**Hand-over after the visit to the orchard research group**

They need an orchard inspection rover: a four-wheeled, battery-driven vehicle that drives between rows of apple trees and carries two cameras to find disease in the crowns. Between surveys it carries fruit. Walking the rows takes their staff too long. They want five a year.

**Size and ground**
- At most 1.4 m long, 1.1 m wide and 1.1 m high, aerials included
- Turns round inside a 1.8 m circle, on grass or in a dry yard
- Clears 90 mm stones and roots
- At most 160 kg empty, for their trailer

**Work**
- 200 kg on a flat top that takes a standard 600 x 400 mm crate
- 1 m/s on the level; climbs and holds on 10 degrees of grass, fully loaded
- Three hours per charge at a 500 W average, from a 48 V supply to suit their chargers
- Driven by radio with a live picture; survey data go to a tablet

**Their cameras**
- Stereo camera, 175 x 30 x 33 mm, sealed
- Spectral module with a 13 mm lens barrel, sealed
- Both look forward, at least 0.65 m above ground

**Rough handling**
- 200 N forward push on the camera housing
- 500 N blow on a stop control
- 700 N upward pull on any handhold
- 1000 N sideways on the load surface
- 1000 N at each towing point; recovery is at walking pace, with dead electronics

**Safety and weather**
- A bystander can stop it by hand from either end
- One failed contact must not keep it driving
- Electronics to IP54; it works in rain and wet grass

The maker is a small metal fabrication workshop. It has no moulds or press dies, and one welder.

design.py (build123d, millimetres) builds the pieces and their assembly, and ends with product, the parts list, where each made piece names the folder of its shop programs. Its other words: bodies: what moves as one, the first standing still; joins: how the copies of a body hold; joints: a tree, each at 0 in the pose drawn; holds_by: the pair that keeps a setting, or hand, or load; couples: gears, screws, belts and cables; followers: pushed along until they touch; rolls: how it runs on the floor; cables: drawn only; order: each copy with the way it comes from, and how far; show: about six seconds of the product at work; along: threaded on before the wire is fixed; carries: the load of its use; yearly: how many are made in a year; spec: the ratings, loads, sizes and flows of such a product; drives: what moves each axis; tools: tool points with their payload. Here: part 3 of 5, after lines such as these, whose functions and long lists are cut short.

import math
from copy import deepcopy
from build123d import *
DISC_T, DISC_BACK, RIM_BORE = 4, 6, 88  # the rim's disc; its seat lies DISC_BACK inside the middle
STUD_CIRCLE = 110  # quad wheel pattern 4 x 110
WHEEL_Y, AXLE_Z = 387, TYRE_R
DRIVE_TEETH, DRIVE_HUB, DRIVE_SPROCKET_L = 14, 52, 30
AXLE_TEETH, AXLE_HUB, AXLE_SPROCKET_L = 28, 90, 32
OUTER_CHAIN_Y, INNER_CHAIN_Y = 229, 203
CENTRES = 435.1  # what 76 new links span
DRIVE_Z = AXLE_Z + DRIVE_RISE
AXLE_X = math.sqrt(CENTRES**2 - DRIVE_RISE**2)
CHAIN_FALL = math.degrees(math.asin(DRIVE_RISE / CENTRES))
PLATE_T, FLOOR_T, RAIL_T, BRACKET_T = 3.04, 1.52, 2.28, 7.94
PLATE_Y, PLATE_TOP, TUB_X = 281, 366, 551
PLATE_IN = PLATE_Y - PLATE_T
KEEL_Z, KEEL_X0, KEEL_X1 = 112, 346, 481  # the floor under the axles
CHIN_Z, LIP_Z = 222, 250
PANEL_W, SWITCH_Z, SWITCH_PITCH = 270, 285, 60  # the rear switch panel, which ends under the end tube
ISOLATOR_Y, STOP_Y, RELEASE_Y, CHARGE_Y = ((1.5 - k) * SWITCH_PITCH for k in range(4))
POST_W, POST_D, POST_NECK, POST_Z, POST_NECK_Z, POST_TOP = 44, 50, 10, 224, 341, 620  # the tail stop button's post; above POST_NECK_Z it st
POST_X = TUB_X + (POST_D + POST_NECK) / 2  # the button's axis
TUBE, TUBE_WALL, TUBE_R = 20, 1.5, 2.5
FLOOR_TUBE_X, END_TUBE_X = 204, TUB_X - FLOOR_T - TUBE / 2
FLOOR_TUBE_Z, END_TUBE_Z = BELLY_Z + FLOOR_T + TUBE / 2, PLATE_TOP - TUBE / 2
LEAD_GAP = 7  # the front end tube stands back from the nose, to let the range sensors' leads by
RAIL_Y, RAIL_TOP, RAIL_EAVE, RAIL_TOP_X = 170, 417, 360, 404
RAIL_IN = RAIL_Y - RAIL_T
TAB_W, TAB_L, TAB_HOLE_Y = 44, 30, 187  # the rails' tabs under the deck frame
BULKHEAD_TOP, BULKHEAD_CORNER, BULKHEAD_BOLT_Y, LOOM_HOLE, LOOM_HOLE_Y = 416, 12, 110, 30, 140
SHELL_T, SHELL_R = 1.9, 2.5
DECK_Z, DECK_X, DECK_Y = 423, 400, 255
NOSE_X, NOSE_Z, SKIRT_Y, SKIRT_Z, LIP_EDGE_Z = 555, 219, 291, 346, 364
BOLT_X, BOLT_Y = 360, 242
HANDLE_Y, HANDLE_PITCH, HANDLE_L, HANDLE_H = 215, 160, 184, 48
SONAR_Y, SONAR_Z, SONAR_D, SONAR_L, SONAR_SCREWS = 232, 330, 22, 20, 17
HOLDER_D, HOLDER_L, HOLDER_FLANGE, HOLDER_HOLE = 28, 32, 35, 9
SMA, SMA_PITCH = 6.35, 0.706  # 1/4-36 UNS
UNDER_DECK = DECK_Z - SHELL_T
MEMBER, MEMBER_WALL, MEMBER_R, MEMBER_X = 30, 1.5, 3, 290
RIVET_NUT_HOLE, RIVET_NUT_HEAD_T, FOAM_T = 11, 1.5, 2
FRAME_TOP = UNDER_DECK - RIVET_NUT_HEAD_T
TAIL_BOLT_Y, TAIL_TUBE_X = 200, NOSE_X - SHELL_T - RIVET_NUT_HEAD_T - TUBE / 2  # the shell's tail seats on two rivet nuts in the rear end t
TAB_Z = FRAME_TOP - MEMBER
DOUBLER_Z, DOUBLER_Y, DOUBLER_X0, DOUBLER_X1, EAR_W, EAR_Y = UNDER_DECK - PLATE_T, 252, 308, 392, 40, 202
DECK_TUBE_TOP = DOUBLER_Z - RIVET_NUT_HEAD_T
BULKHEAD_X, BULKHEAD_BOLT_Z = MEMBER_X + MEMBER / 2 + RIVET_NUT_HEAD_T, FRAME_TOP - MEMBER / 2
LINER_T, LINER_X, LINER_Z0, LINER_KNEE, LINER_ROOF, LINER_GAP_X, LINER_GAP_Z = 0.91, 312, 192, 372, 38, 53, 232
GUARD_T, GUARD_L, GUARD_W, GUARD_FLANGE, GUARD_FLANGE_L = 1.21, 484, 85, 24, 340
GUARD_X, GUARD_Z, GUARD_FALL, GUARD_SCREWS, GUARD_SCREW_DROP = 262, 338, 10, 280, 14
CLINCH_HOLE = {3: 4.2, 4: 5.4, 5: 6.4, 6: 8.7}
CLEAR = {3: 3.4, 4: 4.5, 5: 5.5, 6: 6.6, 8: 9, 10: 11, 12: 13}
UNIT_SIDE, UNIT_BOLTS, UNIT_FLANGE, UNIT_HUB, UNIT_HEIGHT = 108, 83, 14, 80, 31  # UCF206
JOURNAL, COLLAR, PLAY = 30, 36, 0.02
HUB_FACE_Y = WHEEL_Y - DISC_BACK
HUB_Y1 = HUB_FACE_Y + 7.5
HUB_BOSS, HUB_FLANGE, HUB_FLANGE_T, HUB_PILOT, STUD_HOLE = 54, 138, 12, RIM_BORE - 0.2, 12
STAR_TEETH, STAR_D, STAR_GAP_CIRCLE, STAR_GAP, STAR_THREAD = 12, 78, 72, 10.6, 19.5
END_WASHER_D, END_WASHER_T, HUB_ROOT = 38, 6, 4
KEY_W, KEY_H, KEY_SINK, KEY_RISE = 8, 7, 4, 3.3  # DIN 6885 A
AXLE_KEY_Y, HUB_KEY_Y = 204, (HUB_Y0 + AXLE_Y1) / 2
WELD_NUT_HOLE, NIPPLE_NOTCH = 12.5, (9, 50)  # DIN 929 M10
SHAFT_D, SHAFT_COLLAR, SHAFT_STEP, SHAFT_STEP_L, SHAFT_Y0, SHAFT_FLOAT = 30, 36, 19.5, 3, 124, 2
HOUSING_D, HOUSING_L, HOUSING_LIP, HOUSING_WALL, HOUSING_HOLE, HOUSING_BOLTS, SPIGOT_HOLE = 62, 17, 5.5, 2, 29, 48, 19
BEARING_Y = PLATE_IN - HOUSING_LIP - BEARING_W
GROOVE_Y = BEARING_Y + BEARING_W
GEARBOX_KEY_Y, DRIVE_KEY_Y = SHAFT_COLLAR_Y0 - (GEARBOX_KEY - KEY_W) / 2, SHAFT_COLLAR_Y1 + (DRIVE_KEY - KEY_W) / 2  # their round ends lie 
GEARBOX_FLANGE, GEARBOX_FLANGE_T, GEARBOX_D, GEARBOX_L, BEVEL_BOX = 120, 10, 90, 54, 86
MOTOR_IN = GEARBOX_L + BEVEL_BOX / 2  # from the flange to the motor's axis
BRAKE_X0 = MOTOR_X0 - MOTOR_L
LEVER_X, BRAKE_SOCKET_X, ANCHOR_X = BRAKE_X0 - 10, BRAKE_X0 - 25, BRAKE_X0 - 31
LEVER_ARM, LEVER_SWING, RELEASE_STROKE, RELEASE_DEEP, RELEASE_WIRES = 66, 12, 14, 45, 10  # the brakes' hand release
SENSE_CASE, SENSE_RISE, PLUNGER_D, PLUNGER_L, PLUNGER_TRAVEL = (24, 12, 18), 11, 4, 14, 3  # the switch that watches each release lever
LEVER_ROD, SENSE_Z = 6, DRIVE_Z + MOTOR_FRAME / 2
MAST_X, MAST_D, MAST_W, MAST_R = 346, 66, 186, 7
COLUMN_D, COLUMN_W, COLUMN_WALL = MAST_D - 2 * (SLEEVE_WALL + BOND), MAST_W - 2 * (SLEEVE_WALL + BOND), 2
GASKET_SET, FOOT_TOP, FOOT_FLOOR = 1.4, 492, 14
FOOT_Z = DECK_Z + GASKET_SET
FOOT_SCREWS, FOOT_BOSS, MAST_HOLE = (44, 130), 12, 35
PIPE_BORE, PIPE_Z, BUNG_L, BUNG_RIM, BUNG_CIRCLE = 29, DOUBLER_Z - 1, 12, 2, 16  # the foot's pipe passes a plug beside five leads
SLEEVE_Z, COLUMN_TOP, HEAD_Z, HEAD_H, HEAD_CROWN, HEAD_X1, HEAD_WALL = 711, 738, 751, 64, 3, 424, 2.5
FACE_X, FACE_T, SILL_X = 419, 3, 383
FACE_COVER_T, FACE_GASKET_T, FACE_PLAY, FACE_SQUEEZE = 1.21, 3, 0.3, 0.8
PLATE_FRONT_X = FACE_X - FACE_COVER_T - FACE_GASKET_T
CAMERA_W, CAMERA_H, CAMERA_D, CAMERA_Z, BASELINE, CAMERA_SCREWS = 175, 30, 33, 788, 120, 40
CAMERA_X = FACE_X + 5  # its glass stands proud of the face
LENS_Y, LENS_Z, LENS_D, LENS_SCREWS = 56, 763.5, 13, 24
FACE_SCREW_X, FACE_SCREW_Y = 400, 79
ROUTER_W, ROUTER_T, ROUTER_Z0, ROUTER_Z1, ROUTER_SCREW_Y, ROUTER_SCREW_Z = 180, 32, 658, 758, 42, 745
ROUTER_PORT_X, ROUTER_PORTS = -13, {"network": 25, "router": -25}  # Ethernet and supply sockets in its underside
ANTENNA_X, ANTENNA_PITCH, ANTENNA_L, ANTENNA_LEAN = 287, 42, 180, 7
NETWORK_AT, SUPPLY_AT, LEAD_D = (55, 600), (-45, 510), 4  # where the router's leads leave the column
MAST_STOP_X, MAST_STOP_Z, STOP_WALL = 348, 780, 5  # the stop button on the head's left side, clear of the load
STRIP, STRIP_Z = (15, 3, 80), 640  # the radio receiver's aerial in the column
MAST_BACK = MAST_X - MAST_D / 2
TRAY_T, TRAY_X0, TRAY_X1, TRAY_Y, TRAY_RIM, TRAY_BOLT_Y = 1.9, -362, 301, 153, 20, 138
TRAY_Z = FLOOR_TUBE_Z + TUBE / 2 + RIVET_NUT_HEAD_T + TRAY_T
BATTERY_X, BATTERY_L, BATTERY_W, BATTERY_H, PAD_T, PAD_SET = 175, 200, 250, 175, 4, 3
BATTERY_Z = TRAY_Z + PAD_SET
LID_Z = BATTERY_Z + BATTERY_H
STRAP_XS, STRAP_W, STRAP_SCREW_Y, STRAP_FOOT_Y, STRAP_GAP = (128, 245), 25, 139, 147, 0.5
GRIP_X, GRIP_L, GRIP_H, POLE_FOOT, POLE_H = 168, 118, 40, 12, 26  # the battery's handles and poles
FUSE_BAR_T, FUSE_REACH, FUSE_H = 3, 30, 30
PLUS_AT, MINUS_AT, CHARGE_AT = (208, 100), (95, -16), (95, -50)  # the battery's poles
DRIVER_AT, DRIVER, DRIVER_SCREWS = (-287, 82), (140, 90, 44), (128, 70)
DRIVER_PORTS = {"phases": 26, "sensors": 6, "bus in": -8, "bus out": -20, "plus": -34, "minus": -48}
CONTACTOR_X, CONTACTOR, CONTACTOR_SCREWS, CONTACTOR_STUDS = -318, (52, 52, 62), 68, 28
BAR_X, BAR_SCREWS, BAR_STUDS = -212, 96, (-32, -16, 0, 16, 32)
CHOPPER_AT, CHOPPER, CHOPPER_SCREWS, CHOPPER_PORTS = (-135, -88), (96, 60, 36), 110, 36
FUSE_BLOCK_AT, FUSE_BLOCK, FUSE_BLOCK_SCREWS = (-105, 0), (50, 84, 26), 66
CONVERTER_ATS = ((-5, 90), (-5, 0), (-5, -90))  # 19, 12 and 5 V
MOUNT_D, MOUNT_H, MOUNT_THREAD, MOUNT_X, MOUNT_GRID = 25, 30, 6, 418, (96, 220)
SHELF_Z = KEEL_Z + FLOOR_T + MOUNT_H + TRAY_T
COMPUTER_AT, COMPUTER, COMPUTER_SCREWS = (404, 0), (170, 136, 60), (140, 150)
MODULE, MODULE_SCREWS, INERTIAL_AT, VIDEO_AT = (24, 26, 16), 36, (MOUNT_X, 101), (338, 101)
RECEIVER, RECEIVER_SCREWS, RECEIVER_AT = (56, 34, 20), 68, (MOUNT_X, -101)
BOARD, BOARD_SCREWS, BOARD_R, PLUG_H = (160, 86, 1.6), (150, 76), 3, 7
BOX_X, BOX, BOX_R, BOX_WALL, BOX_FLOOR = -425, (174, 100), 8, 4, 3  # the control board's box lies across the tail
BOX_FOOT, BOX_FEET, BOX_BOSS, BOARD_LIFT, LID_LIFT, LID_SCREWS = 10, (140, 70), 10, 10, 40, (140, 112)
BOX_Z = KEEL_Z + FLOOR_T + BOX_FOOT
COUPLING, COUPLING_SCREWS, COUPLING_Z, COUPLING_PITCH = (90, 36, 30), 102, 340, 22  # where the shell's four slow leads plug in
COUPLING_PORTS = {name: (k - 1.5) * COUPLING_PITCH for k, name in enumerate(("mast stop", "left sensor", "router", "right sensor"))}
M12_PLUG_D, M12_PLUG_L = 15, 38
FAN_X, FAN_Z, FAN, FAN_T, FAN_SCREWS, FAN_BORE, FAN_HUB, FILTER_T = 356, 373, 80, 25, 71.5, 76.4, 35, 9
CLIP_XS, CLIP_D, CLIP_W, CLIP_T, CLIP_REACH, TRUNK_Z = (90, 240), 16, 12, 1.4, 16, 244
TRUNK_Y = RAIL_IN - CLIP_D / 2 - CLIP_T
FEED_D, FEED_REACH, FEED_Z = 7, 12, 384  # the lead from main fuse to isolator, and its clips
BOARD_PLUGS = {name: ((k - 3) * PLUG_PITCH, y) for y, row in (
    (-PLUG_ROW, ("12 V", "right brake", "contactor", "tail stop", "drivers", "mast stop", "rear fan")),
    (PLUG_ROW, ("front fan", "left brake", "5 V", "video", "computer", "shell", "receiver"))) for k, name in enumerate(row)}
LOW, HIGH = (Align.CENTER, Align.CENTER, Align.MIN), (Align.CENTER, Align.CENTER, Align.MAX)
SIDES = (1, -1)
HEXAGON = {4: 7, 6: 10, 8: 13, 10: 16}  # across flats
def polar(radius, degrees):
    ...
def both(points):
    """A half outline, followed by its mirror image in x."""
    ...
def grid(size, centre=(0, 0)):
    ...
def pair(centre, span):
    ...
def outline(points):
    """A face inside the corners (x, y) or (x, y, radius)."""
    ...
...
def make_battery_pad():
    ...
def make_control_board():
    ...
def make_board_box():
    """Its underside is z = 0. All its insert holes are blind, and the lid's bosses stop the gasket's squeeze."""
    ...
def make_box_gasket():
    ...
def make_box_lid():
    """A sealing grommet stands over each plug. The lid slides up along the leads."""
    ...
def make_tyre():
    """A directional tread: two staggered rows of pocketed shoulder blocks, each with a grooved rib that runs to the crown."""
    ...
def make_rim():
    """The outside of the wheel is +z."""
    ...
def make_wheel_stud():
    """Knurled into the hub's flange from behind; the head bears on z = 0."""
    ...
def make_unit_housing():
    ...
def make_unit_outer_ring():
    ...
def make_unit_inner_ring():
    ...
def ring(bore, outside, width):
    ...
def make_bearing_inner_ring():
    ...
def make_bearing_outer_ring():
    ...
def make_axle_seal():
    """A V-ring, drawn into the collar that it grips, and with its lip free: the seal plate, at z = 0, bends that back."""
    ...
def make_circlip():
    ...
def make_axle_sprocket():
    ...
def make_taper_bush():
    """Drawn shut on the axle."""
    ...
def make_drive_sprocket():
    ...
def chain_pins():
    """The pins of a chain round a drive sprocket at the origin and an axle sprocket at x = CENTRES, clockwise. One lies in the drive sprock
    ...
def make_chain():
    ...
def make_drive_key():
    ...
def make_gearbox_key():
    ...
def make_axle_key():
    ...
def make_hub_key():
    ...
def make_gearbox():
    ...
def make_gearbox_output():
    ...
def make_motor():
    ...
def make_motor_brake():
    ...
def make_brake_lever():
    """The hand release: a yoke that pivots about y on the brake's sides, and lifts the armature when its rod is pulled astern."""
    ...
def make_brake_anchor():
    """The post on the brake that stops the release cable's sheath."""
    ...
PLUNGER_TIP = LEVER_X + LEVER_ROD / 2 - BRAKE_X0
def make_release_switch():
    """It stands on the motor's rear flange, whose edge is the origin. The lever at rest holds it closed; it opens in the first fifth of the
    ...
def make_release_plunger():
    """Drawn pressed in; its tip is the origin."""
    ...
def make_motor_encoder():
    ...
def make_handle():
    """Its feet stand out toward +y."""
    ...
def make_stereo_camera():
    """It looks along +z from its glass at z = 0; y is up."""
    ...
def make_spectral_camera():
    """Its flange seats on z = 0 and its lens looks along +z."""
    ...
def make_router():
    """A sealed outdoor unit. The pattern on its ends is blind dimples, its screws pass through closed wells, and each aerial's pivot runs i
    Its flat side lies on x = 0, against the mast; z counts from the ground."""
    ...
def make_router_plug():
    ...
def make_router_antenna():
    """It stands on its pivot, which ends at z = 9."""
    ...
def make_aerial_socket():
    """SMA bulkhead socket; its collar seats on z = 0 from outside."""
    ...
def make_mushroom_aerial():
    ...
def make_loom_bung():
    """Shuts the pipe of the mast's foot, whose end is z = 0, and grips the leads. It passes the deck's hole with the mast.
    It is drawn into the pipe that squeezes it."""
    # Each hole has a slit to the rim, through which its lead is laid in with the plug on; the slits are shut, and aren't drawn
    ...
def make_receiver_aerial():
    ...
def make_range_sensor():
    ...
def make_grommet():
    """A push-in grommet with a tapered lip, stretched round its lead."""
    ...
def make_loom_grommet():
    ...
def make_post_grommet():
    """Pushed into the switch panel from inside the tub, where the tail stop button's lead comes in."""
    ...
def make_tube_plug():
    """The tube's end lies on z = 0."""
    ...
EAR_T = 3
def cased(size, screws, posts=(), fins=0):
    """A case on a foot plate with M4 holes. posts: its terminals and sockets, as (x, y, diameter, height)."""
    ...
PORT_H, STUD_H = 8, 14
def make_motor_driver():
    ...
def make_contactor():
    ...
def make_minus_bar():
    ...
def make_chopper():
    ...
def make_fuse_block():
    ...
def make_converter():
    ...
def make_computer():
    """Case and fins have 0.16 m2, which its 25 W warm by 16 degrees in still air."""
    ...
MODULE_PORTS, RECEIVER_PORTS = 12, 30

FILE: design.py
def make_module():
    """The case that inertial unit and video transmitter come in."""
    return cased(MODULE, pair((0, 0), MODULE_SCREWS), [(x, y, 6, 4) for x, y in ((-MODULE_PORTS / 2, -6), (-MODULE_PORTS / 2, 6), (MODULE_PORTS / 2, 0))])


def make_receiver():
    return cased(RECEIVER, pair((0, 0), RECEIVER_SCREWS), [(x, 0, 9, 4) for x, _ in pair((0, 0), RECEIVER_PORTS)])


def make_loom_socket():
    """Its leads leave at -y."""
    with BuildPart() as box:
        add(cased(COUPLING, pair((0, 0), COUPLING_SCREWS), [(x, 0, 16, PORT_H) for x in COUPLING_PORTS.values()]))
        with Locations([(x, 0, COUPLING[2]) for x in COUPLING_PORTS.values()]):
            Cylinder(6, PORT_H, align=LOW, mode=Mode.SUBTRACT)  # M12 x 1
    return box.part


def screw_plug(size, d, length):
    """A sealed plug with a thread of that size. Its ring seats on the socket's mouth at z = 0, and its lead leaves along +z."""
    grip = d / 2 - 0.5
    with BuildPart() as plug_:
        Cylinder(d / 2, 12, align=LOW)
        Cylinder(size / 2, PORT_H - 1, align=HIGH)
        chamfer(plug_.edges().filter_by(GeomType.CIRCLE).filter_by(lambda e: e.radius > grip or e.center().Z < 0), 0.6)
        Cone(grip, size / 3, length, align=LOW)
    return plug_.part


def make_loom_plug():
    return screw_plug(12, M12_PLUG_D, M12_PLUG_L)


def make_main_fuse():
    """A cube fuse on a bar that sits on the battery's plus pole, at the origin: no cable lies before it."""
    with BuildPart() as fuse:
        with BuildSketch():
            with Locations((0, FUSE_REACH / 2)):
                SlotCenterToCenter(FUSE_REACH, 20, rotation=90)
            Circle(5.25, mode=Mode.SUBTRACT)
        extrude(amount=FUSE_BAR_T)
        with Locations((0, FUSE_REACH)):
            Box(22, 22, FUSE_H - STUD_H, align=LOW)
            Cylinder(4, FUSE_H, align=LOW)
    return fuse.part


def make_battery():
    with BuildPart() as battery:
        with BuildSketch():
            RectangleRounded(BATTERY_L, BATTERY_W, 6)
        extrude(amount=BATTERY_H)
        chamfer(battery.edges().group_by(Axis.Z)[-1], 1.5)
        with Locations([(x - BATTERY_X, y, BATTERY_H) for x, y in (PLUS_AT, MINUS_AT, CHARGE_AT)]):
            Cylinder(10, POLE_FOOT, align=LOW)
            Cylinder(5, POLE_H, align=LOW)
        with BuildSketch(Plane((GRIP_X - BATTERY_X, 0, BATTERY_H), (0, 1, 0), (1, 0, 0))):  # two carrying handles
            with GridLocations(GRIP_L + 4, 0, 2, 1):
                add(outline(both([(GRIP_L / 2 - 8, GRIP_H - 10, 5), (GRIP_L / 2 - 8, 0), (GRIP_L / 2, 0), (GRIP_L / 2, GRIP_H, 12)])))
        extrude(amount=8, both=True)
    return battery.part


STOP_DEEP, ISOLATOR_DEEP, ISOLATOR_STUDS, SOCKET_DEEP = 38, 38, 28, 13


def make_stop_button():
    """The collar seats on the panel's front at z = 0."""
    with BuildPart() as button:
        Cylinder(14.75, 11, align=LOW)
        Cylinder(11, 13, align=HIGH)
        with Locations((0, 0, 11)):
            Cylinder(9.1, 6, align=HIGH, mode=Mode.SUBTRACT)
    return button.part


def make_stop_head():
    with BuildPart() as head:
        with Locations((0, 0, 20)):
            Cylinder(20, 19, align=LOW)
        fillet(head.edges().group_by(Axis.Z)[-1], 9.5)
        with Locations((0, 0, 10)):
            Cylinder(9, 10, align=LOW)
    return head.part


def make_stop_contacts():
    """Potted round their lead, and slim enough to pass the panel's hole and the nut."""
    with BuildPart() as contacts:
        with Locations((0, 0, -13)):
            Cylinder(10.5, STOP_DEEP - 19, align=HIGH)
            chamfer(contacts.edges().group_by(Axis.Z)[0], 1)
            Cylinder(4.5, STOP_DEEP - 13, align=HIGH)
    return contacts.part


def panel_nut(thread, flats, high):
    with BuildPart() as nut:
        with BuildSketch():
            RegularPolygon(flats / 2, 6, major_radius=False)
            Circle(thread / 2, mode=Mode.SUBTRACT)
        extrude(amount=high)
    return nut.part


def make_switch_nut():
    return panel_nut(22, 27, 5)


def make_socket_nut():
    return panel_nut(20, 23, 2)


def make_aerial_nut():
    return panel_nut(SMA, 8, 2)


def make_isolator():
    """Its shoulder seats on the panel's back at z = 0, and its neck points out along +z."""
    with BuildPart() as isolator:
        Cylinder(26, ISOLATOR_DEEP, align=HIGH)
        Cylinder(11, 16, align=LOW)
        Cylinder(7.05, 16, align=LOW, mode=Mode.SUBTRACT)
        Cylinder(9.1, 3.1, align=HIGH, mode=Mode.SUBTRACT)
        with Locations([(x, 0, -ISOLATOR_DEEP) for x, _ in pair((0, 0), ISOLATOR_STUDS)]):
            Cylinder(4, STUD_H, align=HIGH)
    return isolator.part


def make_isolator_key():
    with BuildPart() as key_:
        Cylinder(7, 28, align=LOW)
        Cylinder(9, 3, align=HIGH)  # the collar that keeps it in the switch
        with BuildSketch(Plane.XY.offset(26)):
            SlotOverall(21, 6)
        extrude(amount=22)
        fillet(key_.edges().group_by(Axis.Z)[-1], 2)
    return key_.part


def make_release_bush():
    """The flange seats on the panel's front at z = 0. Both cables' sheaths end on its back."""
    with BuildPart() as bush:
        Cylinder(14.5, 4, align=LOW)
        Cylinder(11, RELEASE_DEEP, align=HIGH)
        with Locations((0, 0, 5 - RELEASE_DEEP)):
            Cylinder(8.1, RELEASE_STROKE + 4, align=LOW, mode=Mode.SUBTRACT)
            Cylinder(4.05, 2 * RELEASE_DEEP, align=LOW, mode=Mode.SUBTRACT)
            with GridLocations(RELEASE_WIRES, 0, 2, 1):
                Cylinder(1, 5, align=HIGH, mode=Mode.SUBTRACT)
    return bush.part


def make_release_handle():
    """Pulled, it frees both brakes for pushing or towing; a quarter turn locks it out. The levers' switches then keep the drives dead."""
    with BuildPart() as handle:
        with BuildSketch(Plane.XY.offset(24)):
            SlotOverall(50, 14, rotation=90)
        extrude(amount=14)
        fillet(handle.edges().filter_by(Axis.Z, reverse=True), 3)
        with Locations((0, 0, 5 - RELEASE_DEEP)):
            Cylinder(8, 4, align=LOW)
            Cylinder(4, RELEASE_DEEP + 20, align=LOW)
    return handle.part


def make_charge_socket():
    """Its flange seats on the panel's back at z = 0."""
    with BuildPart() as part:
        Cylinder(12, 2.5, align=HIGH)
        Cylinder(10, 2 * SOCKET_DEEP)
        with Locations((0, 0, 1)):
            Cylinder(8.5, SOCKET_DEEP, align=LOW, mode=Mode.SUBTRACT)
            with PolarLocations(5.5, 4, 45):
                Cylinder(1, 10, align=LOW)
    return part.part


def make_charge_cap():
    """Its sealing disc seats on the socket's mouth at z = 0."""
    with BuildPart() as cap_:
        with Locations((0, 0, 2)):
            Cylinder(11.5, 10, align=HIGH)
        chamfer(cap_.edges().group_by(Axis.Z)[-1], 1)
        Cylinder(10, 8, align=HIGH, mode=Mode.SUBTRACT)
    return cap_.part


def make_fan_frame():
    """The air leaves through the struts at z = 0."""
    with BuildPart() as frame:
        with BuildSketch():
            RectangleRounded(FAN, FAN, 3.5)
            Circle(FAN_BORE / 2, mode=Mode.SUBTRACT)
            with GridLocations(FAN_SCREWS, FAN_SCREWS, 2, 2):
                Circle(2.15, mode=Mode.SUBTRACT)
        extrude(amount=FAN_T)
        with BuildSketch():
            Circle(FAN_HUB / 2)
            Rectangle(FAN - 2, 4)
            Rectangle(4, FAN - 2)
        extrude(amount=3)
    return frame.part


def make_fan_rotor():
    with BuildPart() as rotor:
        with PolarLocations(FAN_BORE / 4 + 7, 7):
            with Locations((0, 0, FAN_T / 2 + 1.5)):
                Box(FAN_BORE / 2 - 13, 24, 1.2, rotation=(42, 0, 0))
        Cylinder(FAN_BORE / 2 - 1, FAN_T, align=LOW, mode=Mode.INTERSECT)
        with Locations((0, 0, 3.05)):
            Cylinder(FAN_HUB / 2, FAN_T - 3.5, align=LOW)
    return rotor.part


def make_fan_filter():
    with BuildPart() as grille:
        with BuildSketch():
            RectangleRounded(FAN + 2, FAN + 2, 4)
            with GridLocations(FAN_SCREWS, FAN_SCREWS, 2, 2):
                Circle(CLEAR[4] / 2, mode=Mode.SUBTRACT)
        extrude(amount=FILTER_T)
        with BuildSketch():
            with GridLocations(0, 6, 1, 12):
                Rectangle(FAN, 4)
            Circle(FAN_BORE / 2, mode=Mode.INTERSECT)
        extrude(amount=FILTER_T, mode=Mode.SUBTRACT)
    return grille.part


def make_rubber_mount():
    with BuildPart() as mount:
        Cylinder(MOUNT_D / 2, MOUNT_H, align=LOW)
        with Locations((0, 0, 0), (0, 0, MOUNT_H - MOUNT_THREAD)):
            Cylinder(3, MOUNT_THREAD, align=LOW, mode=Mode.SUBTRACT)  # M6
    return mount.part


def p_clip(d, reach):
    """It lies on z = 0; the cables run along y above the origin, and the screw is at +x."""
    with BuildPart() as clip:
        with BuildSketch(Plane.XZ):
            Rectangle(reach + 6, 2 * CLIP_T, align=(Align.MIN, Align.MIN))
            with Locations((0, d / 2 + CLIP_T)):
                Circle(d / 2 + CLIP_T)
                Circle(d / 2, mode=Mode.SUBTRACT)
        extrude(amount=CLIP_W / 2, both=True)
        with Locations((reach, 0)):
            Cylinder(2.65, 4 * CLIP_T, mode=Mode.SUBTRACT)
    return clip.part


def make_cable_clip():
    return p_clip(CLIP_D, CLIP_REACH)


def make_feed_clip():
    return p_clip(FEED_D, FEED_REACH)


# ================================================================ Bought: fasteners
def cap_screw(d, length):
    """ISO 4762"""
    head, flats = {3: (5.5, 2.5), 4: (7, 3), 5: (8.5, 4), 6: (10, 5), 8: (13, 6), 10: (16, 8), 12: (18, 10)}[d]
    with BuildPart() as screw:
        Cylinder(head / 2, d, align=LOW)
        Cylinder(d / 2, length, align=HIGH)
        chamfer(screw.edges().group_by(Axis.Z)[-1] + screw.edges().group_by(Axis.Z)[0], min(0.1 * d, 0.6))
        with BuildSketch(Plane.XY.offset(d)):
            RegularPolygon(flats / 2, 6, major_radius=False)
        extrude(amount=-0.55 * d, mode=Mode.SUBTRACT)
    return screw.part


def button_screw(d, length):
    """ISO 7380"""
    head, flats = {3: (5.7, 2), 4: (7.6, 2.5), 5: (9.5, 3), 6: (10.5, 4)}[d]
    with BuildPart() as screw:
        with BuildSketch(Plane.XZ):
            with BuildLine():
                Polyline((0.36 * d, 0.55 * d), (0, 0.55 * d), (0, -length), (0.4 * d, -length), (d / 2, 0.1 * d - length), (d / 2, 0), (head / 2, 0), (head / 2, 0.08 * d))
                RadiusArc((head / 2, 0.08 * d), (0.36 * d, 0.55 * d), -head / 1.6)
            make_face()
        revolve(axis=Axis.Z)
        with BuildSketch(Plane.XY.offset(0.55 * d)):
            RegularPolygon(flats / 2, 6, major_radius=False)
        extrude(amount=-0.35 * d, mode=Mode.SUBTRACT)
    return screw.part


def hexagon(flats, high):
    """A hexagon with its corners turned off."""
    with BuildPart() as blank:
        Cylinder(0.58 * flats, high, align=LOW)
        chamfer(blank.edges().filter_by(GeomType.CIRCLE), 0.075 * flats)
        with BuildSketch():
            RegularPolygon(flats / 2, 6, major_radius=False)
        extrude(amount=high, mode=Mode.INTERSECT)
    return blank.part


def hex_bolt(d, length):
    """ISO 4017"""
    with BuildPart() as bolt:
        add(hexagon(HEXAGON[d], {6: 4, 8: 5.3, 10: 6.4}[d]))
        Cylinder(d / 2, length, align=HIGH)
        chamfer(bolt.edges().group_by(Axis.Z)[0], 0.6)
    return bolt.part


def flange_bolt(d, length):
    """DIN 6921"""
    flats, high, flange = {8: (13, 8.1, 18), 10: (15, 9.2, 22.3)}[d]
    with BuildPart() as bolt:
        add(hexagon(flats, high))
        Cylinder(flange / 2, 0.15 * d, align=LOW)
        with Locations((0, 0, 0.15 * d)):
            Cone(flange / 2, flats / 2 - 0.1, 1.1, align=LOW)
        Cylinder(d / 2, length, align=HIGH)
        chamfer(bolt.edges().group_by(Axis.Z)[0], 0.6)
    return bolt.part


def nut(d, high, flats=0, collar=0):
    """ISO 4032, or ISO 10511 with a collar for its nylon ring."""
    with BuildPart() as part:
        add(hexagon(flats or HEXAGON[d], high))
        if collar:
            Cylinder(0.45 * HEXAGON[d], high + collar, align=LOW)
        Cylinder(d / 2, high + collar, align=LOW, mode=Mode.SUBTRACT)
    return part.part


def make_weld_nut():
    """DIN 929 M10, with its centring collar below z = 0."""
    with BuildPart() as part:
        add(hexagon(17, 8))
        Cylinder(WELD_NUT_HOLE / 2 - 0.05, 1.15, align=HIGH)
        Cylinder(5, 20, mode=Mode.SUBTRACT)
    return part.part


def clinch_nut(d):
    body, high = {4: (7.9, 2), 5: (8.7, 2), 6: (11, 4)}[d]
    with BuildPart() as part:
        Cylinder(body / 2, high, align=LOW)
        Cylinder(CLINCH_HOLE[d] / 2, 0.9, align=HIGH)
        Cylinder(d / 2, 10, mode=Mode.SUBTRACT)
    return part.part


def insert(d, length):
    with BuildPart() as part:
        Cylinder(d / 2 + 0.5, length, align=HIGH)
        Cylinder(d / 2, length, align=HIGH, mode=Mode.SUBTRACT)
    return part.part


def set_screw(d, length):
    """ISO 4026"""
    with BuildPart() as screw:
        Cylinder(d / 2, length, align=HIGH)
        chamfer(screw.edges().group_by(Axis.Z)[0], 0.6)
        with BuildSketch():
            RegularPolygon(d / 4, 6, major_radius=False)
        extrude(amount=-0.39 * d, mode=Mode.SUBTRACT)
    return screw.part


def make_rivet_nut():
    with BuildPart() as part:
        Cylinder(8, RIVET_NUT_HEAD_T, align=LOW)
        Cylinder(RIVET_NUT_HOLE / 2 - 0.05, 16.5, align=HIGH)
        Cylinder(4, 40, mode=Mode.SUBTRACT)
        with Locations((0, 0, -8.5)):
            Cylinder(4.5, 20, align=LOW, mode=Mode.SUBTRACT)
    return part.part


# ================================================================ Where everything stands
def outward(side, x, y, z, turn=0):
    """A frame y from the middle on one side, whose z points outward; turn rolls it forward."""
    return Location((x, side * y, z)) * Rot(0, turn, 0) * Rot(-90 * side, 0, 0)


def upright(side, x, y, z=0):
    """A frame y from the middle on one side, whose z points outward and whose y points up."""
    return Location((x, side * y, z)) * Rot(0, 0, 90 + 90 * side) * Rot(90, 0, 0)


def forward(way, x, y, z):
    return Plane((x, y, z), (0, 1, 0), (way, 0, 0)).location


def on(frames, points, z=0, turn=Rot(0, 0, 0)):
    return [frame * Pos(x, y, z) * turn for frame in frames for x, y in points]


def circle(d, count=4):
    return [(p.X, p.Y) for p in (polar(d / 2, k * 360 / count) for k in range(count))]


def axle_turn(way):
    """How far an axle is rolled so that its sprocket's gaps take the chain's rollers, with its keyway underneath."""
    pin = max(chain_pins(), key=lambda p: p.X) - Vector(CENTRES, 0)
    step, gap = 360 / AXLE_TEETH, way * (CHAIN_FALL - math.degrees(math.atan2(pin.Y, pin.X)))
    return gap + step * round((76 - gap) / step)


def hip_place(side, way):
    along, up = (Vector(way * v.X, side * v.Y, v.Z).normalized() for v in (HIP, SHOULDER_NORMAL + SLOPE_NORMAL))
    return Plane(Vector(way * DECK_X, side * DECK_Y, DECK_Z) + along, up.cross(along), along).location


def lug_place(side):
    low, high = Vector(-KEEL_X1, 0, KEEL_Z), Vector(-TUB_X, 0, CHIN_Z)
    return Plane((low + high) / 2 + Vector(0, side * (RAIL_Y - RAIL_T / 2) + PLATE_T / 2, 0), high - low, (0, -1, 0)).location


STANCE = Rot(0, 0, -90)
FLIP, BACK, GROUND, HERE = Rot(180, 0, 0), Rot(0, 180, 0), [Location()], [(0, 0)]
CORNERS = [(side, way) for side in SIDES for way in SIDES]
WHEELS = ["left front wheel", "left rear wheel", "right front wheel", "right rear wheel"]
DRIVES = ["left drive", "right drive"]
PLATES, RAILS = [upright(side, 0, PLATE_IN) for side in SIDES], [upright(side, 0, RAIL_IN) for side in SIDES]
AXLES = [outward(side, way * AXLE_X, 0, AXLE_Z, axle_turn(way)) for side, way in CORNERS]
SHAFTS = [outward(side, 0, 0, DRIVE_Z, 3 * 360 / DRIVE_TEETH) for side in SIDES]
GEARMOTORS = [outward(side, 0, RAIL_IN, DRIVE_Z) for side in SIDES]
OUTER_UNITS = [upright(side, way * AXLE_X, PLATE_IN, AXLE_Z) * FLIP for side, way in CORNERS]
INNER_UNITS = [upright(side, way * AXLE_X, RAIL_IN, AXLE_Z) * FLIP for side, way in CORNERS]
CHAIN_YS = [OUTER_CHAIN_Y if side == way else INNER_CHAIN_Y for side, way in CORNERS]
CHAINS = [upright(-way, 0, 0, DRIVE_Z) * Pos(0, 0, -way * side * y) * Rot(0, 0, -CHAIN_FALL) for (side, way), y in zip(CORNERS, CHAIN_YS)]
AXLE_SPROCKETS = [axle * Pos(0, 0, y) * FLIP for axle, y in zip(AXLES, CHAIN_YS)]
SEAL_PLATES = on(OUTER_UNITS, HERE, -PLATE_T, FLIP)
NUT_PLATES = on(OUTER_UNITS, HERE, UNIT_FLANGE) + on(INNER_UNITS, HERE, -RAIL_T, FLIP)
DRIVE_SPROCKETS = [shaft * place for shaft in SHAFTS for place in (Pos(0, 0, INNER_CHAIN_Y) * FLIP, Pos(0, 0, OUTER_CHAIN_Y))]
SET_SCREW_L = 10
SET_SCREWS = [s * Location((PLAY / 2 - SHAFT_D / 2 - SET_SCREW_L, 0, DRIVE_SPROCKET_L / 2), (0, -90, 0)) for s in DRIVE_SPROCKETS]
KEY = Rot(0, 90, 0)
TYRES = [outward(1, way * AXLE_X, side * WHEEL_Y, AXLE_Z) for side, way in CORNERS]
GUARDS = [upright(side, way * GUARD_X, RAIL_Y, GUARD_Z) * Rot(0, 0, side * way * GUARD_FALL) for side, way in CORNERS]
GUARD_GRID = pair((0, -GUARD_SCREW_DROP), GUARD_SCREWS)
TABS = [(x, side * TAB_HOLE_Y) for side in SIDES for x in MEMBER_XS]
FANS = [RAILS[0] * Pos(-FAN_X, FAN_Z, -FAN_T), RAILS[1] * Pos(-FAN_X, FAN_Z, 0) * FLIP]  # the left one blows in, the right one out
MOUNT_SEATS = on(GROUND, MOUNTS, KEEL_Z, FLIP) + on(GROUND, MOUNTS, SHELF_Z)
HEAD = Location((MAST_X, 0, HEAD_Z))
SONARS = [forward(1, NOSE_X, side * SONAR_Y, SONAR_Z) for side in SIDES]
SPECTRAL = forward(1, SILL_X, LENS_Y, LENS_Z)
ROUTER_SCREWS = [forward(-1, MAST_BACK, side * ROUTER_SCREW_Y, ROUTER_SCREW_Z) for side in SIDES]
ROUTER_PLUGS = {name: Location((MAST_BACK + ROUTER_PORT_X, y, ROUTER_Z0 - PORT_H)) * FLIP for name, y in ROUTER_PORTS.items()}
FACE_SCREWS = [(FACE_SCREW_X, side * FACE_SCREW_Y) for side in SIDES]
ISOLATOR, RELEASE, CHARGE = (forward(-1, -TUB_X, y, SWITCH_Z) for y in (ISOLATOR_Y, RELEASE_Y, CHARGE_Y))
STOPS, STOP_PANELS = [Location((-POST_X, STOP_Y, POST_TOP)), outward(1, MAST_STOP_X, MAST_W / 2, MAST_STOP_Z)], (PLATE_T, STOP_WALL)
MOTOR_Y = RAIL_IN - MOTOR_IN
BULKHEAD = forward(1, BULKHEAD_X, 0, 0)
PLUNGERS = [forward(1, BRAKE_X0 + PLUNGER_TIP, side * MOTOR_Y, SENSE_Z + SENSE_RISE) for side in SIDES]
LOOM_PLUGS = {name: BULKHEAD * Pos(y, COUPLING_Z, FLOOR_T + COUPLING[2] + PORT_H) for name, y in COUPLING_PORTS.items()}
BEHIND, FUSE = Pos(0, 0, -FLOOR_T), Location((*PLUS_AT, LID_Z + POLE_FOOT))
BRACE_BOLTS, COUPLING_HOLES = pair((0, BULKHEAD_BOLT_Z), 2 * BULKHEAD_BOLT_Y), pair((0, COUPLING_Z), COUPLING_SCREWS)
TUBE_PLACES = [*[(way * FLOOR_TUBE_X, FLOOR_TUBE_Z) for way in SIDES], (END_TUBE_X - LEAD_GAP, END_TUBE_Z), (-TAIL_TUBE_X, END_TUBE_Z)]
TAIL_BOLTS = [forward(-1, -NOSE_X, side * TAIL_BOLT_Y, END_TUBE_Z) for side in SIDES]
BOX_AT = Location((BOX_X, 0, BOX_Z), (0, 0, -90))
ACROSS = Rot(0, 0, 90)

if __name__ == "__main__":
    side_plate, rail, bracket, liner, guard = make_side_plate(), make_inner_rail(), make_motor_bracket(), make_liner(), make_chain_guard()
    floor_tube, end_tube, deck_tube, member, deck_strip, side_gasket = make_floor_tube(), make_end_tube(), make_deck_tube(), make_cross_member(), make_deck_strip(), make_side_gasket()
    axle, hub, star, end_washer, seal_plate, nut_plate, seal = make_axle(), make_hub(), make_star_plate(), make_end_washer(), make_seal_plate(), make_nut_plate(), make_axle_seal()
    tyre, rim, stud, tow_lug, tube_plug, hip_seam, side_doubler = make_tyre(), make_rim(), make_wheel_stud(), make_tow_lug(), make_tube_plug(), make_hip_seam(), make_side_doubler()
    unit, unit_outer, unit_inner = make_unit_housing(), make_unit_outer_ring(), make_unit_inner_ring()
    shaft, housing, bearing_outer, bearing_inner, circlip = make_drive_shaft(), make_bearing_housing(), make_bearing_outer_ring(), make_bearing_inner_ring(), make_circlip()
    axle_sprocket, taper_bush, drive_sprocket, chain = make_axle_sprocket(), make_taper_bush(), make_drive_sprocket(), make_chain()
    axle_key, hub_key, drive_key, gearbox_key = make_axle_key(), make_hub_key(), make_drive_key(), make_gearbox_key()
    gearbox, output, motor, brake, encoder, lever, anchor = make_gearbox(), make_gearbox_output(), make_motor(), make_motor_brake(), make_motor_encoder(), make_brake_lever(), make_brake_anchor()
    handle, holder, sonar, antenna, lead_grommet, loom_grommet = make_handle(), make_sensor_holder(), make_range_sensor(), make_router_antenna(), make_grommet(), make_loom_grommet()
    driver, converter, module, strap, mount, clip, feed_clip = make_motor_driver(), make_converter(), make_module(), make_battery_strap(), make_rubber_mount(), make_cable_clip(), make_feed_clip()
    fan_frame, fan_rotor, fan_filter, chock = make_fan_frame(), make_fan_rotor(), make_fan_filter(), make_battery_chock()
    stop_button, stop_head, stop_contacts = make_stop_button(), make_stop_head(), make_stop_contacts()
    release_switch, plunger, loom_plug, router_plug = make_release_switch(), make_release_plunger(), make_loom_plug(), make_router_plug()
    rivet_nut, switch_nut, weld_nut = make_rivet_nut(), make_switch_nut(), make_weld_nut()
    cap = {size: cap_screw(*size) for size in ((3, 8), (4, 8), (4, 12), (4, 45), (5, 8), (6, 12), (6, 16), (8, 20), (12, 30))}
    button = {size: button_screw(*size) for size in ((3, 6), (3, 8), (4, 10), (5, 8), (6, 8))}
    bolt, flanged = {size: hex_bolt(*size) for size in ((6, 16), (8, 25))}, {size: flange_bolt(*size) for size in ((8, 20), (10, 30))}
    clinch, inserts = {d: clinch_nut(d) for d in (4, 5, 6)}, {d: insert(d, length) for d, length in ((3, 5), (4, 10), (6, 10))}
    washer_6, deck_washer, washer_10, grub = ring(6.4, 12, 1.6), ring(8.4, 24, 2), ring(10.5, 20, 2), set_screw(6, SET_SCREW_L)
    nut_10, lock_nut_4 = nut(10, 8.4), nut(4, 3.2, collar=1.8)

    assembly = Compound(children=[
        STANCE * make_floor(),  # Floor-1
        *[STANCE * place * side_plate for place in PLATES],  # Side plate
        *[STANCE * place * rail for place in RAILS],  # Inner rail
        *[STANCE * place * bracket for place in on(RAILS, [(0, DRIVE_Z)], RAIL_T)],  # Motor bracket
        *[STANCE * Location((x, 0, z)) * ACROSS * floor_tube for x, z in TUBE_PLACES[:2]],  # Floor tube
        *[STANCE * Location((x, 0, z), (0, 0, -90)) * end_tube for x, z in TUBE_PLACES[2:]],  # End tube
        *[STANCE * outward(side, x, PLATE_Y, z) * tube_plug for side in SIDES for x, z in TUBE_PLACES],  # Tube plug
        *[STANCE * lug_place(side) * tow_lug for side in SIDES],  # Tow lug
        STANCE * Location((-TUB_X, STOP_Y, 0)) * make_stop_post(),  # Stop post-1
        STANCE * Location((-POST_X, STOP_Y, POST_TOP - PLATE_T)) * make_stop_plate(),  # Stop plate-1
        STANCE * forward(1, FLOOR_T - TUB_X, STOP_Y, SWITCH_Z) * make_post_grommet(),  # Post grommet-1
        STANCE * BULKHEAD * make_bulkhead(),  # Bulkhead-1
        *[STANCE * place * loom_grommet for place in on([BULKHEAD], pair((0, TRUNK_Z), 2 * LOOM_HOLE_Y), FLOOR_T)],  # Loom grommet
        *[STANCE * place * flanged[8, 20] for place in on([BULKHEAD], BRACE_BOLTS, FLOOR_T)],  # Bulkhead bolt
        *[STANCE * Location((x, 0, FRAME_TOP - MEMBER / 2)) * ACROSS * member for x in MEMBER_XS[:2]],  # Cross member
        STANCE * Location((MEMBER_X, 0, FRAME_TOP - MEMBER / 2)) * ACROSS * make_front_member(),  # Front member-1
        *[STANCE * Location((0, side * BOLT_Y, DECK_TUBE_TOP - TUBE / 2)) * deck_tube for side in SIDES],  # Deck tube

        *[STANCE * Location((x, 0, FRAME_TOP)) * ACROSS * deck_strip for x in MEMBER_XS],  # Deck strip
        *[STANCE * place * side_gasket for place in on(GROUND, grid((BOLT_X, 2 * BOLT_Y)), DECK_TUBE_TOP)],  # Side gasket
        *[STANCE * place * rivet_nut for place in on(GROUND, DECK_BOLTS, DECK_TUBE_TOP) + on(GROUND, TRAY_BOLTS, FLOOR_TUBE_Z + TUBE / 2) + on([BULKHEAD], BRACE_BOLTS, -RIVET_NUT_HEAD_T) + on(TAIL_BOLTS, HERE, -SHELL_T - RIVET_NUT_HEAD_T)],  # Rivet nut
        *[STANCE * place * clinch[6] for place in on(GROUND, TABS, TAB_Z - RAIL_T, FLIP)],  # Clinch nut M6
        *[STANCE * place * washer_6 for place in on(GROUND, TABS, TAB_Z + MEMBER_WALL)],  # Frame washer
        *[STANCE * place * cap[6, 12] for place in on(GROUND, TABS, TAB_Z + MEMBER_WALL + 1.6)],  # Frame screw
        *[STANCE * place * BACK * liner for place in PLATES],  # Liner
        *[STANCE * place * button[4, 10] for place in on(PLATES, LINER_HOLES, PLATE_T)],  # Liner screw
        *[STANCE * place * lock_nut_4 for place in on(PLATES, LINER_HOLES, -LINER_T, FLIP)],  # Liner nut
        *[STANCE * place * guard for place in GUARDS],  # Chain guard
        *[STANCE * place * button[5, 8] for place in on(GUARDS, GUARD_GRID, -RAIL_T, FLIP)],  # Guard screw
        *[STANCE * place * clinch[5] for place in on(GUARDS, GUARD_GRID, GUARD_T) + on(RAILS, CLIP_HOLES, RAIL_T) + on(GROUND, STRAP_SCREWS + CHOCK_SCREWS, TRAY_Z - TRAY_T, FLIP) + on(RAILS[:1], FEED_HOLES, RAIL_T) + on(RAILS[1:], LOOM_CLIP_HOLES, RAIL_T)],  # Clinch nut M5

        *[STANCE * place * unit for place in OUTER_UNITS + INNER_UNITS],  # Flange bearing
        *[STANCE * place * unit_outer for place in OUTER_UNITS + INNER_UNITS],  # Flange bearing outer ring
        *[STANCE * place * unit_inner for place in OUTER_UNITS + INNER_UNITS],  # Flange bearing inner ring
        *[STANCE * place * nut_plate for place in NUT_PLATES],  # Nut plate
        *[STANCE * place * weld_nut for place in on(NUT_PLATES, UNIT_GRID, FLOOR_T)],  # Weld nut
        *[STANCE * place * flanged[10, 30] for place in on(SEAL_PLATES, UNIT_GRID, FLOOR_T) + on(INNER_UNITS, UNIT_GRID, UNIT_FLANGE)],  # Bearing bolt
        *[STANCE * place * seal_plate for place in SEAL_PLATES],  # Seal plate
        *[STANCE * place * seal for place in on(SEAL_PLATES, HERE, FLOOR_T)],  # Axle seal
        *[STANCE * place * axle for place in AXLES],  # Axle
        *[STANCE * place * axle_sprocket for place in AXLE_SPROCKETS],  # Axle sprocket
        *[STANCE * place * taper_bush for place in AXLE_SPROCKETS],  # Taper bush
        *[STANCE * place * axle_key for place in on(AXLES, [(JOURNAL / 2 - KEY_SINK, 0)], AXLE_KEY_Y, KEY)],  # Axle key
        *[STANCE * place * hub_key for place in on(AXLES, [(HUB_KEY_D / 2 - KEY_SINK, 0)], HUB_KEY_Y, KEY)],  # Hub key
        *[STANCE * place * hub for place in AXLES],  # Hub
        *[STANCE * place * stud for place in on(AXLES, circle(STUD_CIRCLE), HUB_FACE_Y - HUB_FLANGE_T)],  # Wheel stud
        *[STANCE * place * star for place in on(AXLES, HERE, HUB_Y1)],  # Star plate
        *[STANCE * place * cap[6, 12] for place in on(AXLES, circle(STAR_GAP_CIRCLE), HUB_Y1)],  # Star screw
        *[STANCE * place * end_washer for place in on(AXLES, HERE, HUB_Y1 + PLATE_T)],  # End washer
        *[STANCE * place * cap[12, 30] for place in on(AXLES, HERE, HUB_Y1 + PLATE_T + END_WASHER_T)],  # Axle screw
        *[STANCE * place * rim for place in on(AXLES, HERE, WHEEL_Y)],  # Rim
        *[STANCE * place * tyre for place in TYRES],  # Tyre
        *[STANCE * place * washer_10 for place in on(AXLES, circle(STUD_CIRCLE), HUB_FACE_Y + DISC_T)],  # Wheel washer
        *[STANCE * place * nut_10 for place in on(AXLES, circle(STUD_CIRCLE), HUB_FACE_Y + DISC_T + 2)],  # Wheel nut

        *[STANCE * place * shaft for place in SHAFTS],  # Drive shaft
        *[STANCE * place * gearbox_key for place in on(SHAFTS, [(SHAFT_D / 2 - KEY_SINK, 0)], GEARBOX_KEY_Y, KEY)],  # Gearbox key
        *[STANCE * place * drive_key for place in on(SHAFTS, [(SHAFT_D / 2 - KEY_SINK, 0)], DRIVE_KEY_Y, KEY)],  # Drive key
        *[STANCE * place * drive_sprocket for place in DRIVE_SPROCKETS],  # Drive sprocket
        *[STANCE * place * grub for place in SET_SCREWS],  # Set screw
        *[STANCE * place * housing for place in on(PLATES, [(0, DRIVE_Z)], -HOUSING_L)],  # Bearing housing
        *[STANCE * place * bearing_outer for place in on(SHAFTS, HERE, BEARING_Y)],  # Drive bearing outer ring
        *[STANCE * place * bearing_inner for place in on(SHAFTS, HERE, BEARING_Y)],  # Drive bearing inner ring
        *[STANCE * place * circlip for place in on(SHAFTS, HERE, GROOVE_Y)],  # Circlip
        *[STANCE * place * bolt[6, 16] for place in on(PLATES, HOUSING_HOLES, PLATE_T)],  # Housing bolt
        *[STANCE * place * chain for place in CHAINS],  # Chain
        *[STANCE * place * gearbox for place in GEARMOTORS],  # Gearbox
        *[STANCE * place * output for place in on(SHAFTS, HERE, RAIL_IN)],  # Gearbox output
        *[STANCE * place * motor for place in GEARMOTORS],  # Motor
        *[STANCE * place * brake for place in GEARMOTORS],  # Motor brake
        *[STANCE * place * encoder for place in GEARMOTORS],  # Motor encoder
        *[STANCE * Location((LEVER_X, side * MOTOR_Y, DRIVE_Z)) * lever for side in SIDES],  # Brake lever
        *[STANCE * Location((ANCHOR_X, side * MOTOR_Y, DRIVE_Z)) * anchor for side in SIDES],  # Brake anchor
        *[STANCE * Location((BRAKE_X0, side * MOTOR_Y, SENSE_Z)) * release_switch for side in SIDES],  # Release switch
        *[STANCE * place * plunger for place in PLUNGERS],  # Release plunger
        *[STANCE * place * cap[8, 20] for place in on(RAILS, GEARBOX_HOLES, -GEARBOX_FLANGE_T, FLIP)],  # Gearbox screw
        STANCE * RELEASE * make_release_bush(),  # Release bush-1
        STANCE * RELEASE * make_release_handle(),  # Release handle-1
        STANCE * RELEASE * BEHIND * FLIP * switch_nut,  # Release nut-1

        STANCE * Location((0, 0, TRAY_Z)) * make_equipment_tray(),  # Equipment tray-1
        *[STANCE * place * flanged[8, 20] for place in on(GROUND, TRAY_BOLTS, TRAY_Z)],  # Tray bolt
        *[STANCE * place * driver for place in on(GROUND, DRIVER_ATS, TRAY_Z)],  # Motor driver
        STANCE * Location((CONTACTOR_X, 0, TRAY_Z)) * make_contactor(),  # Contactor-1
        STANCE * Location((BAR_X, 0, TRAY_Z)) * make_minus_bar(),  # Minus bar-1
        STANCE * Location((*CHOPPER_AT, TRAY_Z)) * make_chopper(),  # Braking chopper-1
        STANCE * Location((*FUSE_BLOCK_AT, TRAY_Z)) * make_fuse_block(),  # Fuse block-1
        STANCE * Location((*CONVERTER_ATS[0], TRAY_Z)) * converter,  # Converter 19 V-1
        STANCE * Location((*CONVERTER_ATS[1], TRAY_Z)) * converter,  # Converter 12 V-1
        STANCE * Location((*CONVERTER_ATS[2], TRAY_Z)) * converter,  # Converter 5 V-1
        *[STANCE * place * cap[4, 8] for place in on(GROUND, TRAY_SCREWS, TRAY_Z + EAR_T) + on(GROUND, SHELF_SCREWS, SHELF_Z + EAR_T) + on([BULKHEAD], COUPLING_HOLES, FLOOR_T + EAR_T)],  # Unit screw
        *[STANCE * place * clinch[4] for place in on(GROUND, TRAY_SCREWS, TRAY_Z - TRAY_T, FLIP) + on(GROUND, SHELF_SCREWS, SHELF_Z - TRAY_T, FLIP) + on([BULKHEAD], COUPLING_HOLES, 0, FLIP)],  # Clinch nut M4
        STANCE * Location((BATTERY_X, 0, TRAY_Z)) * make_battery_pad(),  # Battery pad-1
        STANCE * Location((BATTERY_X, 0, BATTERY_Z)) * make_battery(),  # Battery-1
        *[STANCE * Location((x, 0, TRAY_Z)) * strap for x in STRAP_XS],  # Battery strap
        *[STANCE * place * cap[5, 8] for place in on(GROUND, STRAP_SCREWS, TRAY_Z + FLOOR_T)],  # Strap screw
        *[STANCE * Location((BATTERY_X + way * (BATTERY_L / 2 + STRAP_GAP), 0, TRAY_Z), (0, 0, 90 - 90 * way)) * chock for way in SIDES],  # Battery chock
        *[STANCE * place * cap[5, 8] for place in on(GROUND, CHOCK_SCREWS, TRAY_Z + FLOOR_T)],  # Chock screw
        STANCE * FUSE * make_main_fuse(),  # Main fuse-1
        STANCE * FUSE * Pos(0, 0, FUSE_BAR_T) * nut_10,  # Pole nut-1
        *[STANCE * place * mount for place in on(GROUND, MOUNTS, KEEL_Z + FLOOR_T)],  # Rubber mount
        *[STANCE * place * washer_6 for place in MOUNT_SEATS],  # Mount washer
        *[STANCE * place * button[6, 8] for place in on(MOUNT_SEATS, HERE, 1.6)],  # Mount screw
        STANCE * Location((0, 0, SHELF_Z)) * make_computer_tray(),  # Computer tray-1
        STANCE * Location((*COMPUTER_AT, SHELF_Z)) * make_computer(),  # Computer-1
        STANCE * Location((*RECEIVER_AT, SHELF_Z)) * make_receiver(),  # Radio receiver-1
        STANCE * Location((*INERTIAL_AT, SHELF_Z)) * module,  # Inertial unit-1
        STANCE * Location((*VIDEO_AT, SHELF_Z)) * module,  # Video transmitter-1
        STANCE * BULKHEAD * Pos(0, COUPLING_Z, FLOOR_T) * make_loom_socket(),  # Loom socket-1
        *[STANCE * place * loom_plug for place in LOOM_PLUGS.values()],  # Loom plug
        STANCE * BOX_AT * make_board_box(),  # Board box-1
        STANCE * BOX_AT * Pos(0, 0, BOARD_LIFT) * make_control_board(),  # Control board-1
        *[STANCE * place * button[3, 6] for place in on([BOX_AT], BOARD_HOLES, BOARD_LIFT + BOARD[2])],  # Board screw
        STANCE * BOX_AT * Pos(0, 0, LID_LIFT - GASKET_SET) * make_box_gasket(),  # Box gasket-1
        STANCE * BOX_AT * Pos(0, 0, LID_LIFT) * make_box_lid(),  # Box lid-1
        *[STANCE * place * button[4, 10] for place in on([BOX_AT], LID_HOLES, LID_LIFT + TRAY_T) + on([BOX_AT], grid(BOX_FEET), -BOX_FOOT - FLOOR_T, FLIP)],  # Box screw
        *[STANCE * place * fan_frame for place in FANS],  # Fan frame
        *[STANCE * place * fan_rotor for place in FANS],  # Fan rotor
        *[STANCE * place * fan_filter for place in on(RAILS, [(-FAN_X, FAN_Z)], RAIL_T)],  # Fan filter
        *[STANCE * place * cap[4, 45] for place in on(RAILS, FAN_HOLES, -FAN_T, FLIP)],  # Fan screw
        *[STANCE * place * lock_nut_4 for place in on(RAILS, FAN_HOLES, RAIL_T + FILTER_T)],  # Fan nut
        *[STANCE * place * Pos(0, CLIP_REACH) * BACK * Rot(0, 0, -90) * clip for place in on(RAILS, CLIP_HOLES) + on(RAILS[1:], LOOM_CLIP_HOLES)],  # Cable clip
        *[STANCE * place * Pos(0, -FEED_REACH) * BACK * Rot(0, 0, 90) * feed_clip for place in on(RAILS[:1], FEED_HOLES)],  # Feed clip
        *[STANCE * place * button[5, 8] for place in on(RAILS, CLIP_HOLES, -2 * CLIP_T, FLIP) + on(RAILS[:1], FEED_HOLES, -2 * CLIP_T, FLIP) + on(RAILS[1:], LOOM_CLIP_HOLES, -2 * CLIP_T, FLIP)],  # Clip screw
        *[STANCE * place * stop_button for place in STOPS],  # Stop button
        *[STANCE * place * stop_head for place in STOPS],  # Stop button head
        *[STANCE * place * stop_contacts for place in STOPS],  # Stop button contacts
        *[STANCE * place * Pos(0, 0, -panel) * FLIP * switch_nut for place, panel in zip(STOPS, STOP_PANELS)],  # Stop button nut
        STANCE * ISOLATOR * BEHIND * make_isolator(),  # Isolator-1
        STANCE * ISOLATOR * BEHIND * make_isolator_key(),  # Isolator key-1
        STANCE * ISOLATOR * switch_nut,  # Isolator nut-1
        STANCE * CHARGE * BEHIND * make_charge_socket(),  # Charge socket-1
        STANCE * CHARGE * make_socket_nut(),  # Charge socket nut-1
        STANCE * CHARGE * Pos(0, 0, SOCKET_DEEP - FLOOR_T) * make_charge_cap(),  # Charge cap-1

        STANCE * make_shell(),  # Shell-1
        *[STANCE * hip_place(side, way) * hip_seam for side, way in CORNERS],  # Hip seam
        *[STANCE * place * side_doubler for place in (Pos(0, 0, DOUBLER_Z), Pos(0, 0, UNDER_DECK) * FLIP)],  # Side doubler
        *[STANCE * place * deck_washer for place in on(GROUND, DECK_BOLTS, DECK_Z)],  # Deck washer
        *[STANCE * place * bolt[8, 25] for place in on(GROUND, DECK_BOLTS, DECK_Z + 2)],  # Deck bolt
        *[STANCE * place * flanged[8, 20] for place in TAIL_BOLTS],  # Tail bolt
        *[STANCE * Location((0, side * HANDLE_Y, DECK_Z), (0, 0, 90 - 90 * side)) * handle for side in SIDES],  # Handle
        *[STANCE * place * cap[6, 16] for place in on(GROUND, HANDLE_SCREWS, DOUBLER_Z, FLIP)],  # Handle screw
        *[STANCE * place * holder for place in SONARS],  # Sensor holder
        *[STANCE * place * sonar for place in on(SONARS, HERE, HOLDER_L - SONAR_L + 1)],  # Range sensor
        *[STANCE * place * button[3, 8] for place in on(SONARS, pair((0, 0), SONAR_SCREWS), -SHELL_T, FLIP)],  # Holder screw
        *[STANCE * place * inserts[3] for place in on(SONARS, pair((0, 0), SONAR_SCREWS), 0, FLIP) + on([SPECTRAL], pair((0, 0), LENS_SCREWS), 0, FLIP) + on([BOX_AT], BOARD_HOLES, BOARD_LIFT)],  # Insert M3
        STANCE * AERIAL_SEAT * make_aerial_socket(),  # Aerial socket-1
        STANCE * AERIAL_SEAT * make_mushroom_aerial(),  # Mushroom aerial-1
        STANCE * AERIAL_SEAT * Pos(0, 0, -SHELL_T) * FLIP * make_aerial_nut(),  # Aerial nut-1
        *[STANCE * place * lead_grommet for place in [forward(-1, MAST_X - COLUMN_D / 2, *at) for at in (NETWORK_AT, SUPPLY_AT)] + on([BOX_AT], BOARD_PLUGS.values(), LID_LIFT + TRAY_T)],  # Grommet
        STANCE * Location((0, 0, DOUBLER_Z)) * make_mast_doubler(),  # Mast doubler-1
        STANCE * Location((MAST_X, 0, PIPE_Z)) * make_loom_bung(),  # Loom bung-1
        STANCE * Location((MAST_X, 0, DECK_Z)) * make_mast_gasket(),  # Mast gasket-1
        STANCE * Location((MAST_X, 0, FOOT_Z)) * make_mast_foot(),  # Mast foot-1
        *[STANCE * place * inserts[6] for place in on(GROUND, grid(FOOT_SCREWS, (MAST_X, 0)), DECK_Z, FLIP)],  # Insert M6
        *[STANCE * place * cap[6, 16] for place in on(GROUND, grid(FOOT_SCREWS, (MAST_X, 0)), DOUBLER_Z, FLIP)],  # Mast screw
        STANCE * Location((MAST_X, 0, FOOT_Z + FOOT_FLOOR)) * make_mast_column(),  # Mast column-1
        STANCE * Location((MAST_X, COLUMN_WALL - COLUMN_W / 2, STRIP_Z)) * make_receiver_aerial(),  # Receiver aerial-1
        STANCE * HEAD * make_mast_head(),  # Mast head-1
        STANCE * HEAD * make_camera_plate(),  # Camera plate-1
        STANCE * forward(1, PLATE_FRONT_X, 0, HEAD_Z) * make_face_gasket(),  # Face gasket-1
        STANCE * forward(1, FACE_X - FACE_COVER_T, 0, HEAD_Z) * make_face_cover(),  # Face cover-1
        *[STANCE * place * inserts[4] for place in on(GROUND, FACE_SCREWS, HEAD_Z + HEAD_WALL, FLIP) + ROUTER_SCREWS + on([BOX_AT], LID_HOLES, LID_LIFT) + on([BOX_AT], grid(BOX_FEET), -BOX_FOOT, FLIP)],  # Insert M4
        *[STANCE * place * button[4, 10] for place in on(GROUND, FACE_SCREWS, HEAD_Z, FLIP)],  # Face screw
        STANCE * forward(1, CAMERA_X, 0, CAMERA_Z) * make_stereo_camera(),  # Stereo camera-1
        STANCE * SPECTRAL * make_spectral_camera(),  # Spectral camera-1
        *[STANCE * place * cap[3, 8] for place in on(GROUND, [(CAMERA_X - CAMERA_D / 2, side * CAMERA_SCREWS / 2) for side in SIDES], CAMERA_Z - CAMERA_H / 2 - 4, FLIP) + on([SPECTRAL], pair((0, 0), LENS_SCREWS), -3, FLIP)],  # Camera screw
        STANCE * Location((MAST_BACK, 0, 0)) * make_router(),  # Router-1

        *[STANCE * Location((ANTENNA_X, (k - 1.5) * ANTENNA_PITCH, ROUTER_Z1), (0, -ANTENNA_LEAN, 0)) * antenna for k in range(4)],  # Router antenna
        *[STANCE * place * cap[4, 12] for place in on(ROUTER_SCREWS, HERE, 4)],  # Router screw
        *[STANCE * place * router_plug for place in ROUTER_PLUGS.values()],  # Router plug
    ])


# ================================================================ Cables
def turned(vector, digits=4):
    """A point or direction of the rover, as it stands."""
    return [round(v, digits) + 0 for v in (STANCE * Pos(Vector(vector))).position]


def lead(d, finish, *corners, radius=0, ends=("frame", "frame")):
    """A cable from corner to corner, bent to a radius of 3.5 diameters unless one is given, for all or as a corner's fourth number. ends: the bodies that its ends are fast to."""
    points, radii = [Vector(tuple(p)[:3]) for p in corners], [(*p, radius or 3.5 * d)[3] for p in corners]
    ways = [(b - a).normalized() for a, b in zip(points, points[1:])]
    through = [(ends[0], points[0], ways[0])]
    for corner, bent, before, after in zip(points[1:], radii[1:], ways, ways[1:]):
        back = bent * math.tan(math.radians(before.get_angle(after) / 2))
        through += [("frame", corner - before * back, before), ("frame", corner + after * back, after)]
    through.append((ends[1], points[-1], ways[-1]))
    return {"d": d, "finish": finish, "through": [[body, turned(p, 1), turned(way, 3)] for body, p, way in through]}


def above(port, z):
    return (port[0], port[1], z)


def bridge(d, finish, start, z, end):
    """A cable that rises from one terminal to the height z and comes down on another."""
    return lead(d, finish, start, above(start, z), above(end, z), end)


def in_trunk(side, lane, x, y=TRUNK_Y):
    """A place in the run through a rail's clips. Six lanes lie round lane None; lane 0 is the innermost."""
    off = Vector() if lane is None else polar(5.2, 60 * lane)
    return (x, side * (y - off.X), TRUNK_Z + off.Y)


def through_bulkhead(side, lane, x):
    """From a rail's last clip through the bulkhead's grommet, as far as x."""
    return [in_trunk(side, lane, CLIP_XS[-1] + 14), *[in_trunk(side, lane, at, LOOM_HOLE_Y) for at in (MEMBER_X, x)]]


def driver_port(side, name):
    return (DRIVER_AT[0] + DRIVER_PORTS[name], side * DRIVER_AT[1], TRAY_Z + DRIVER[2] + PORT_H)
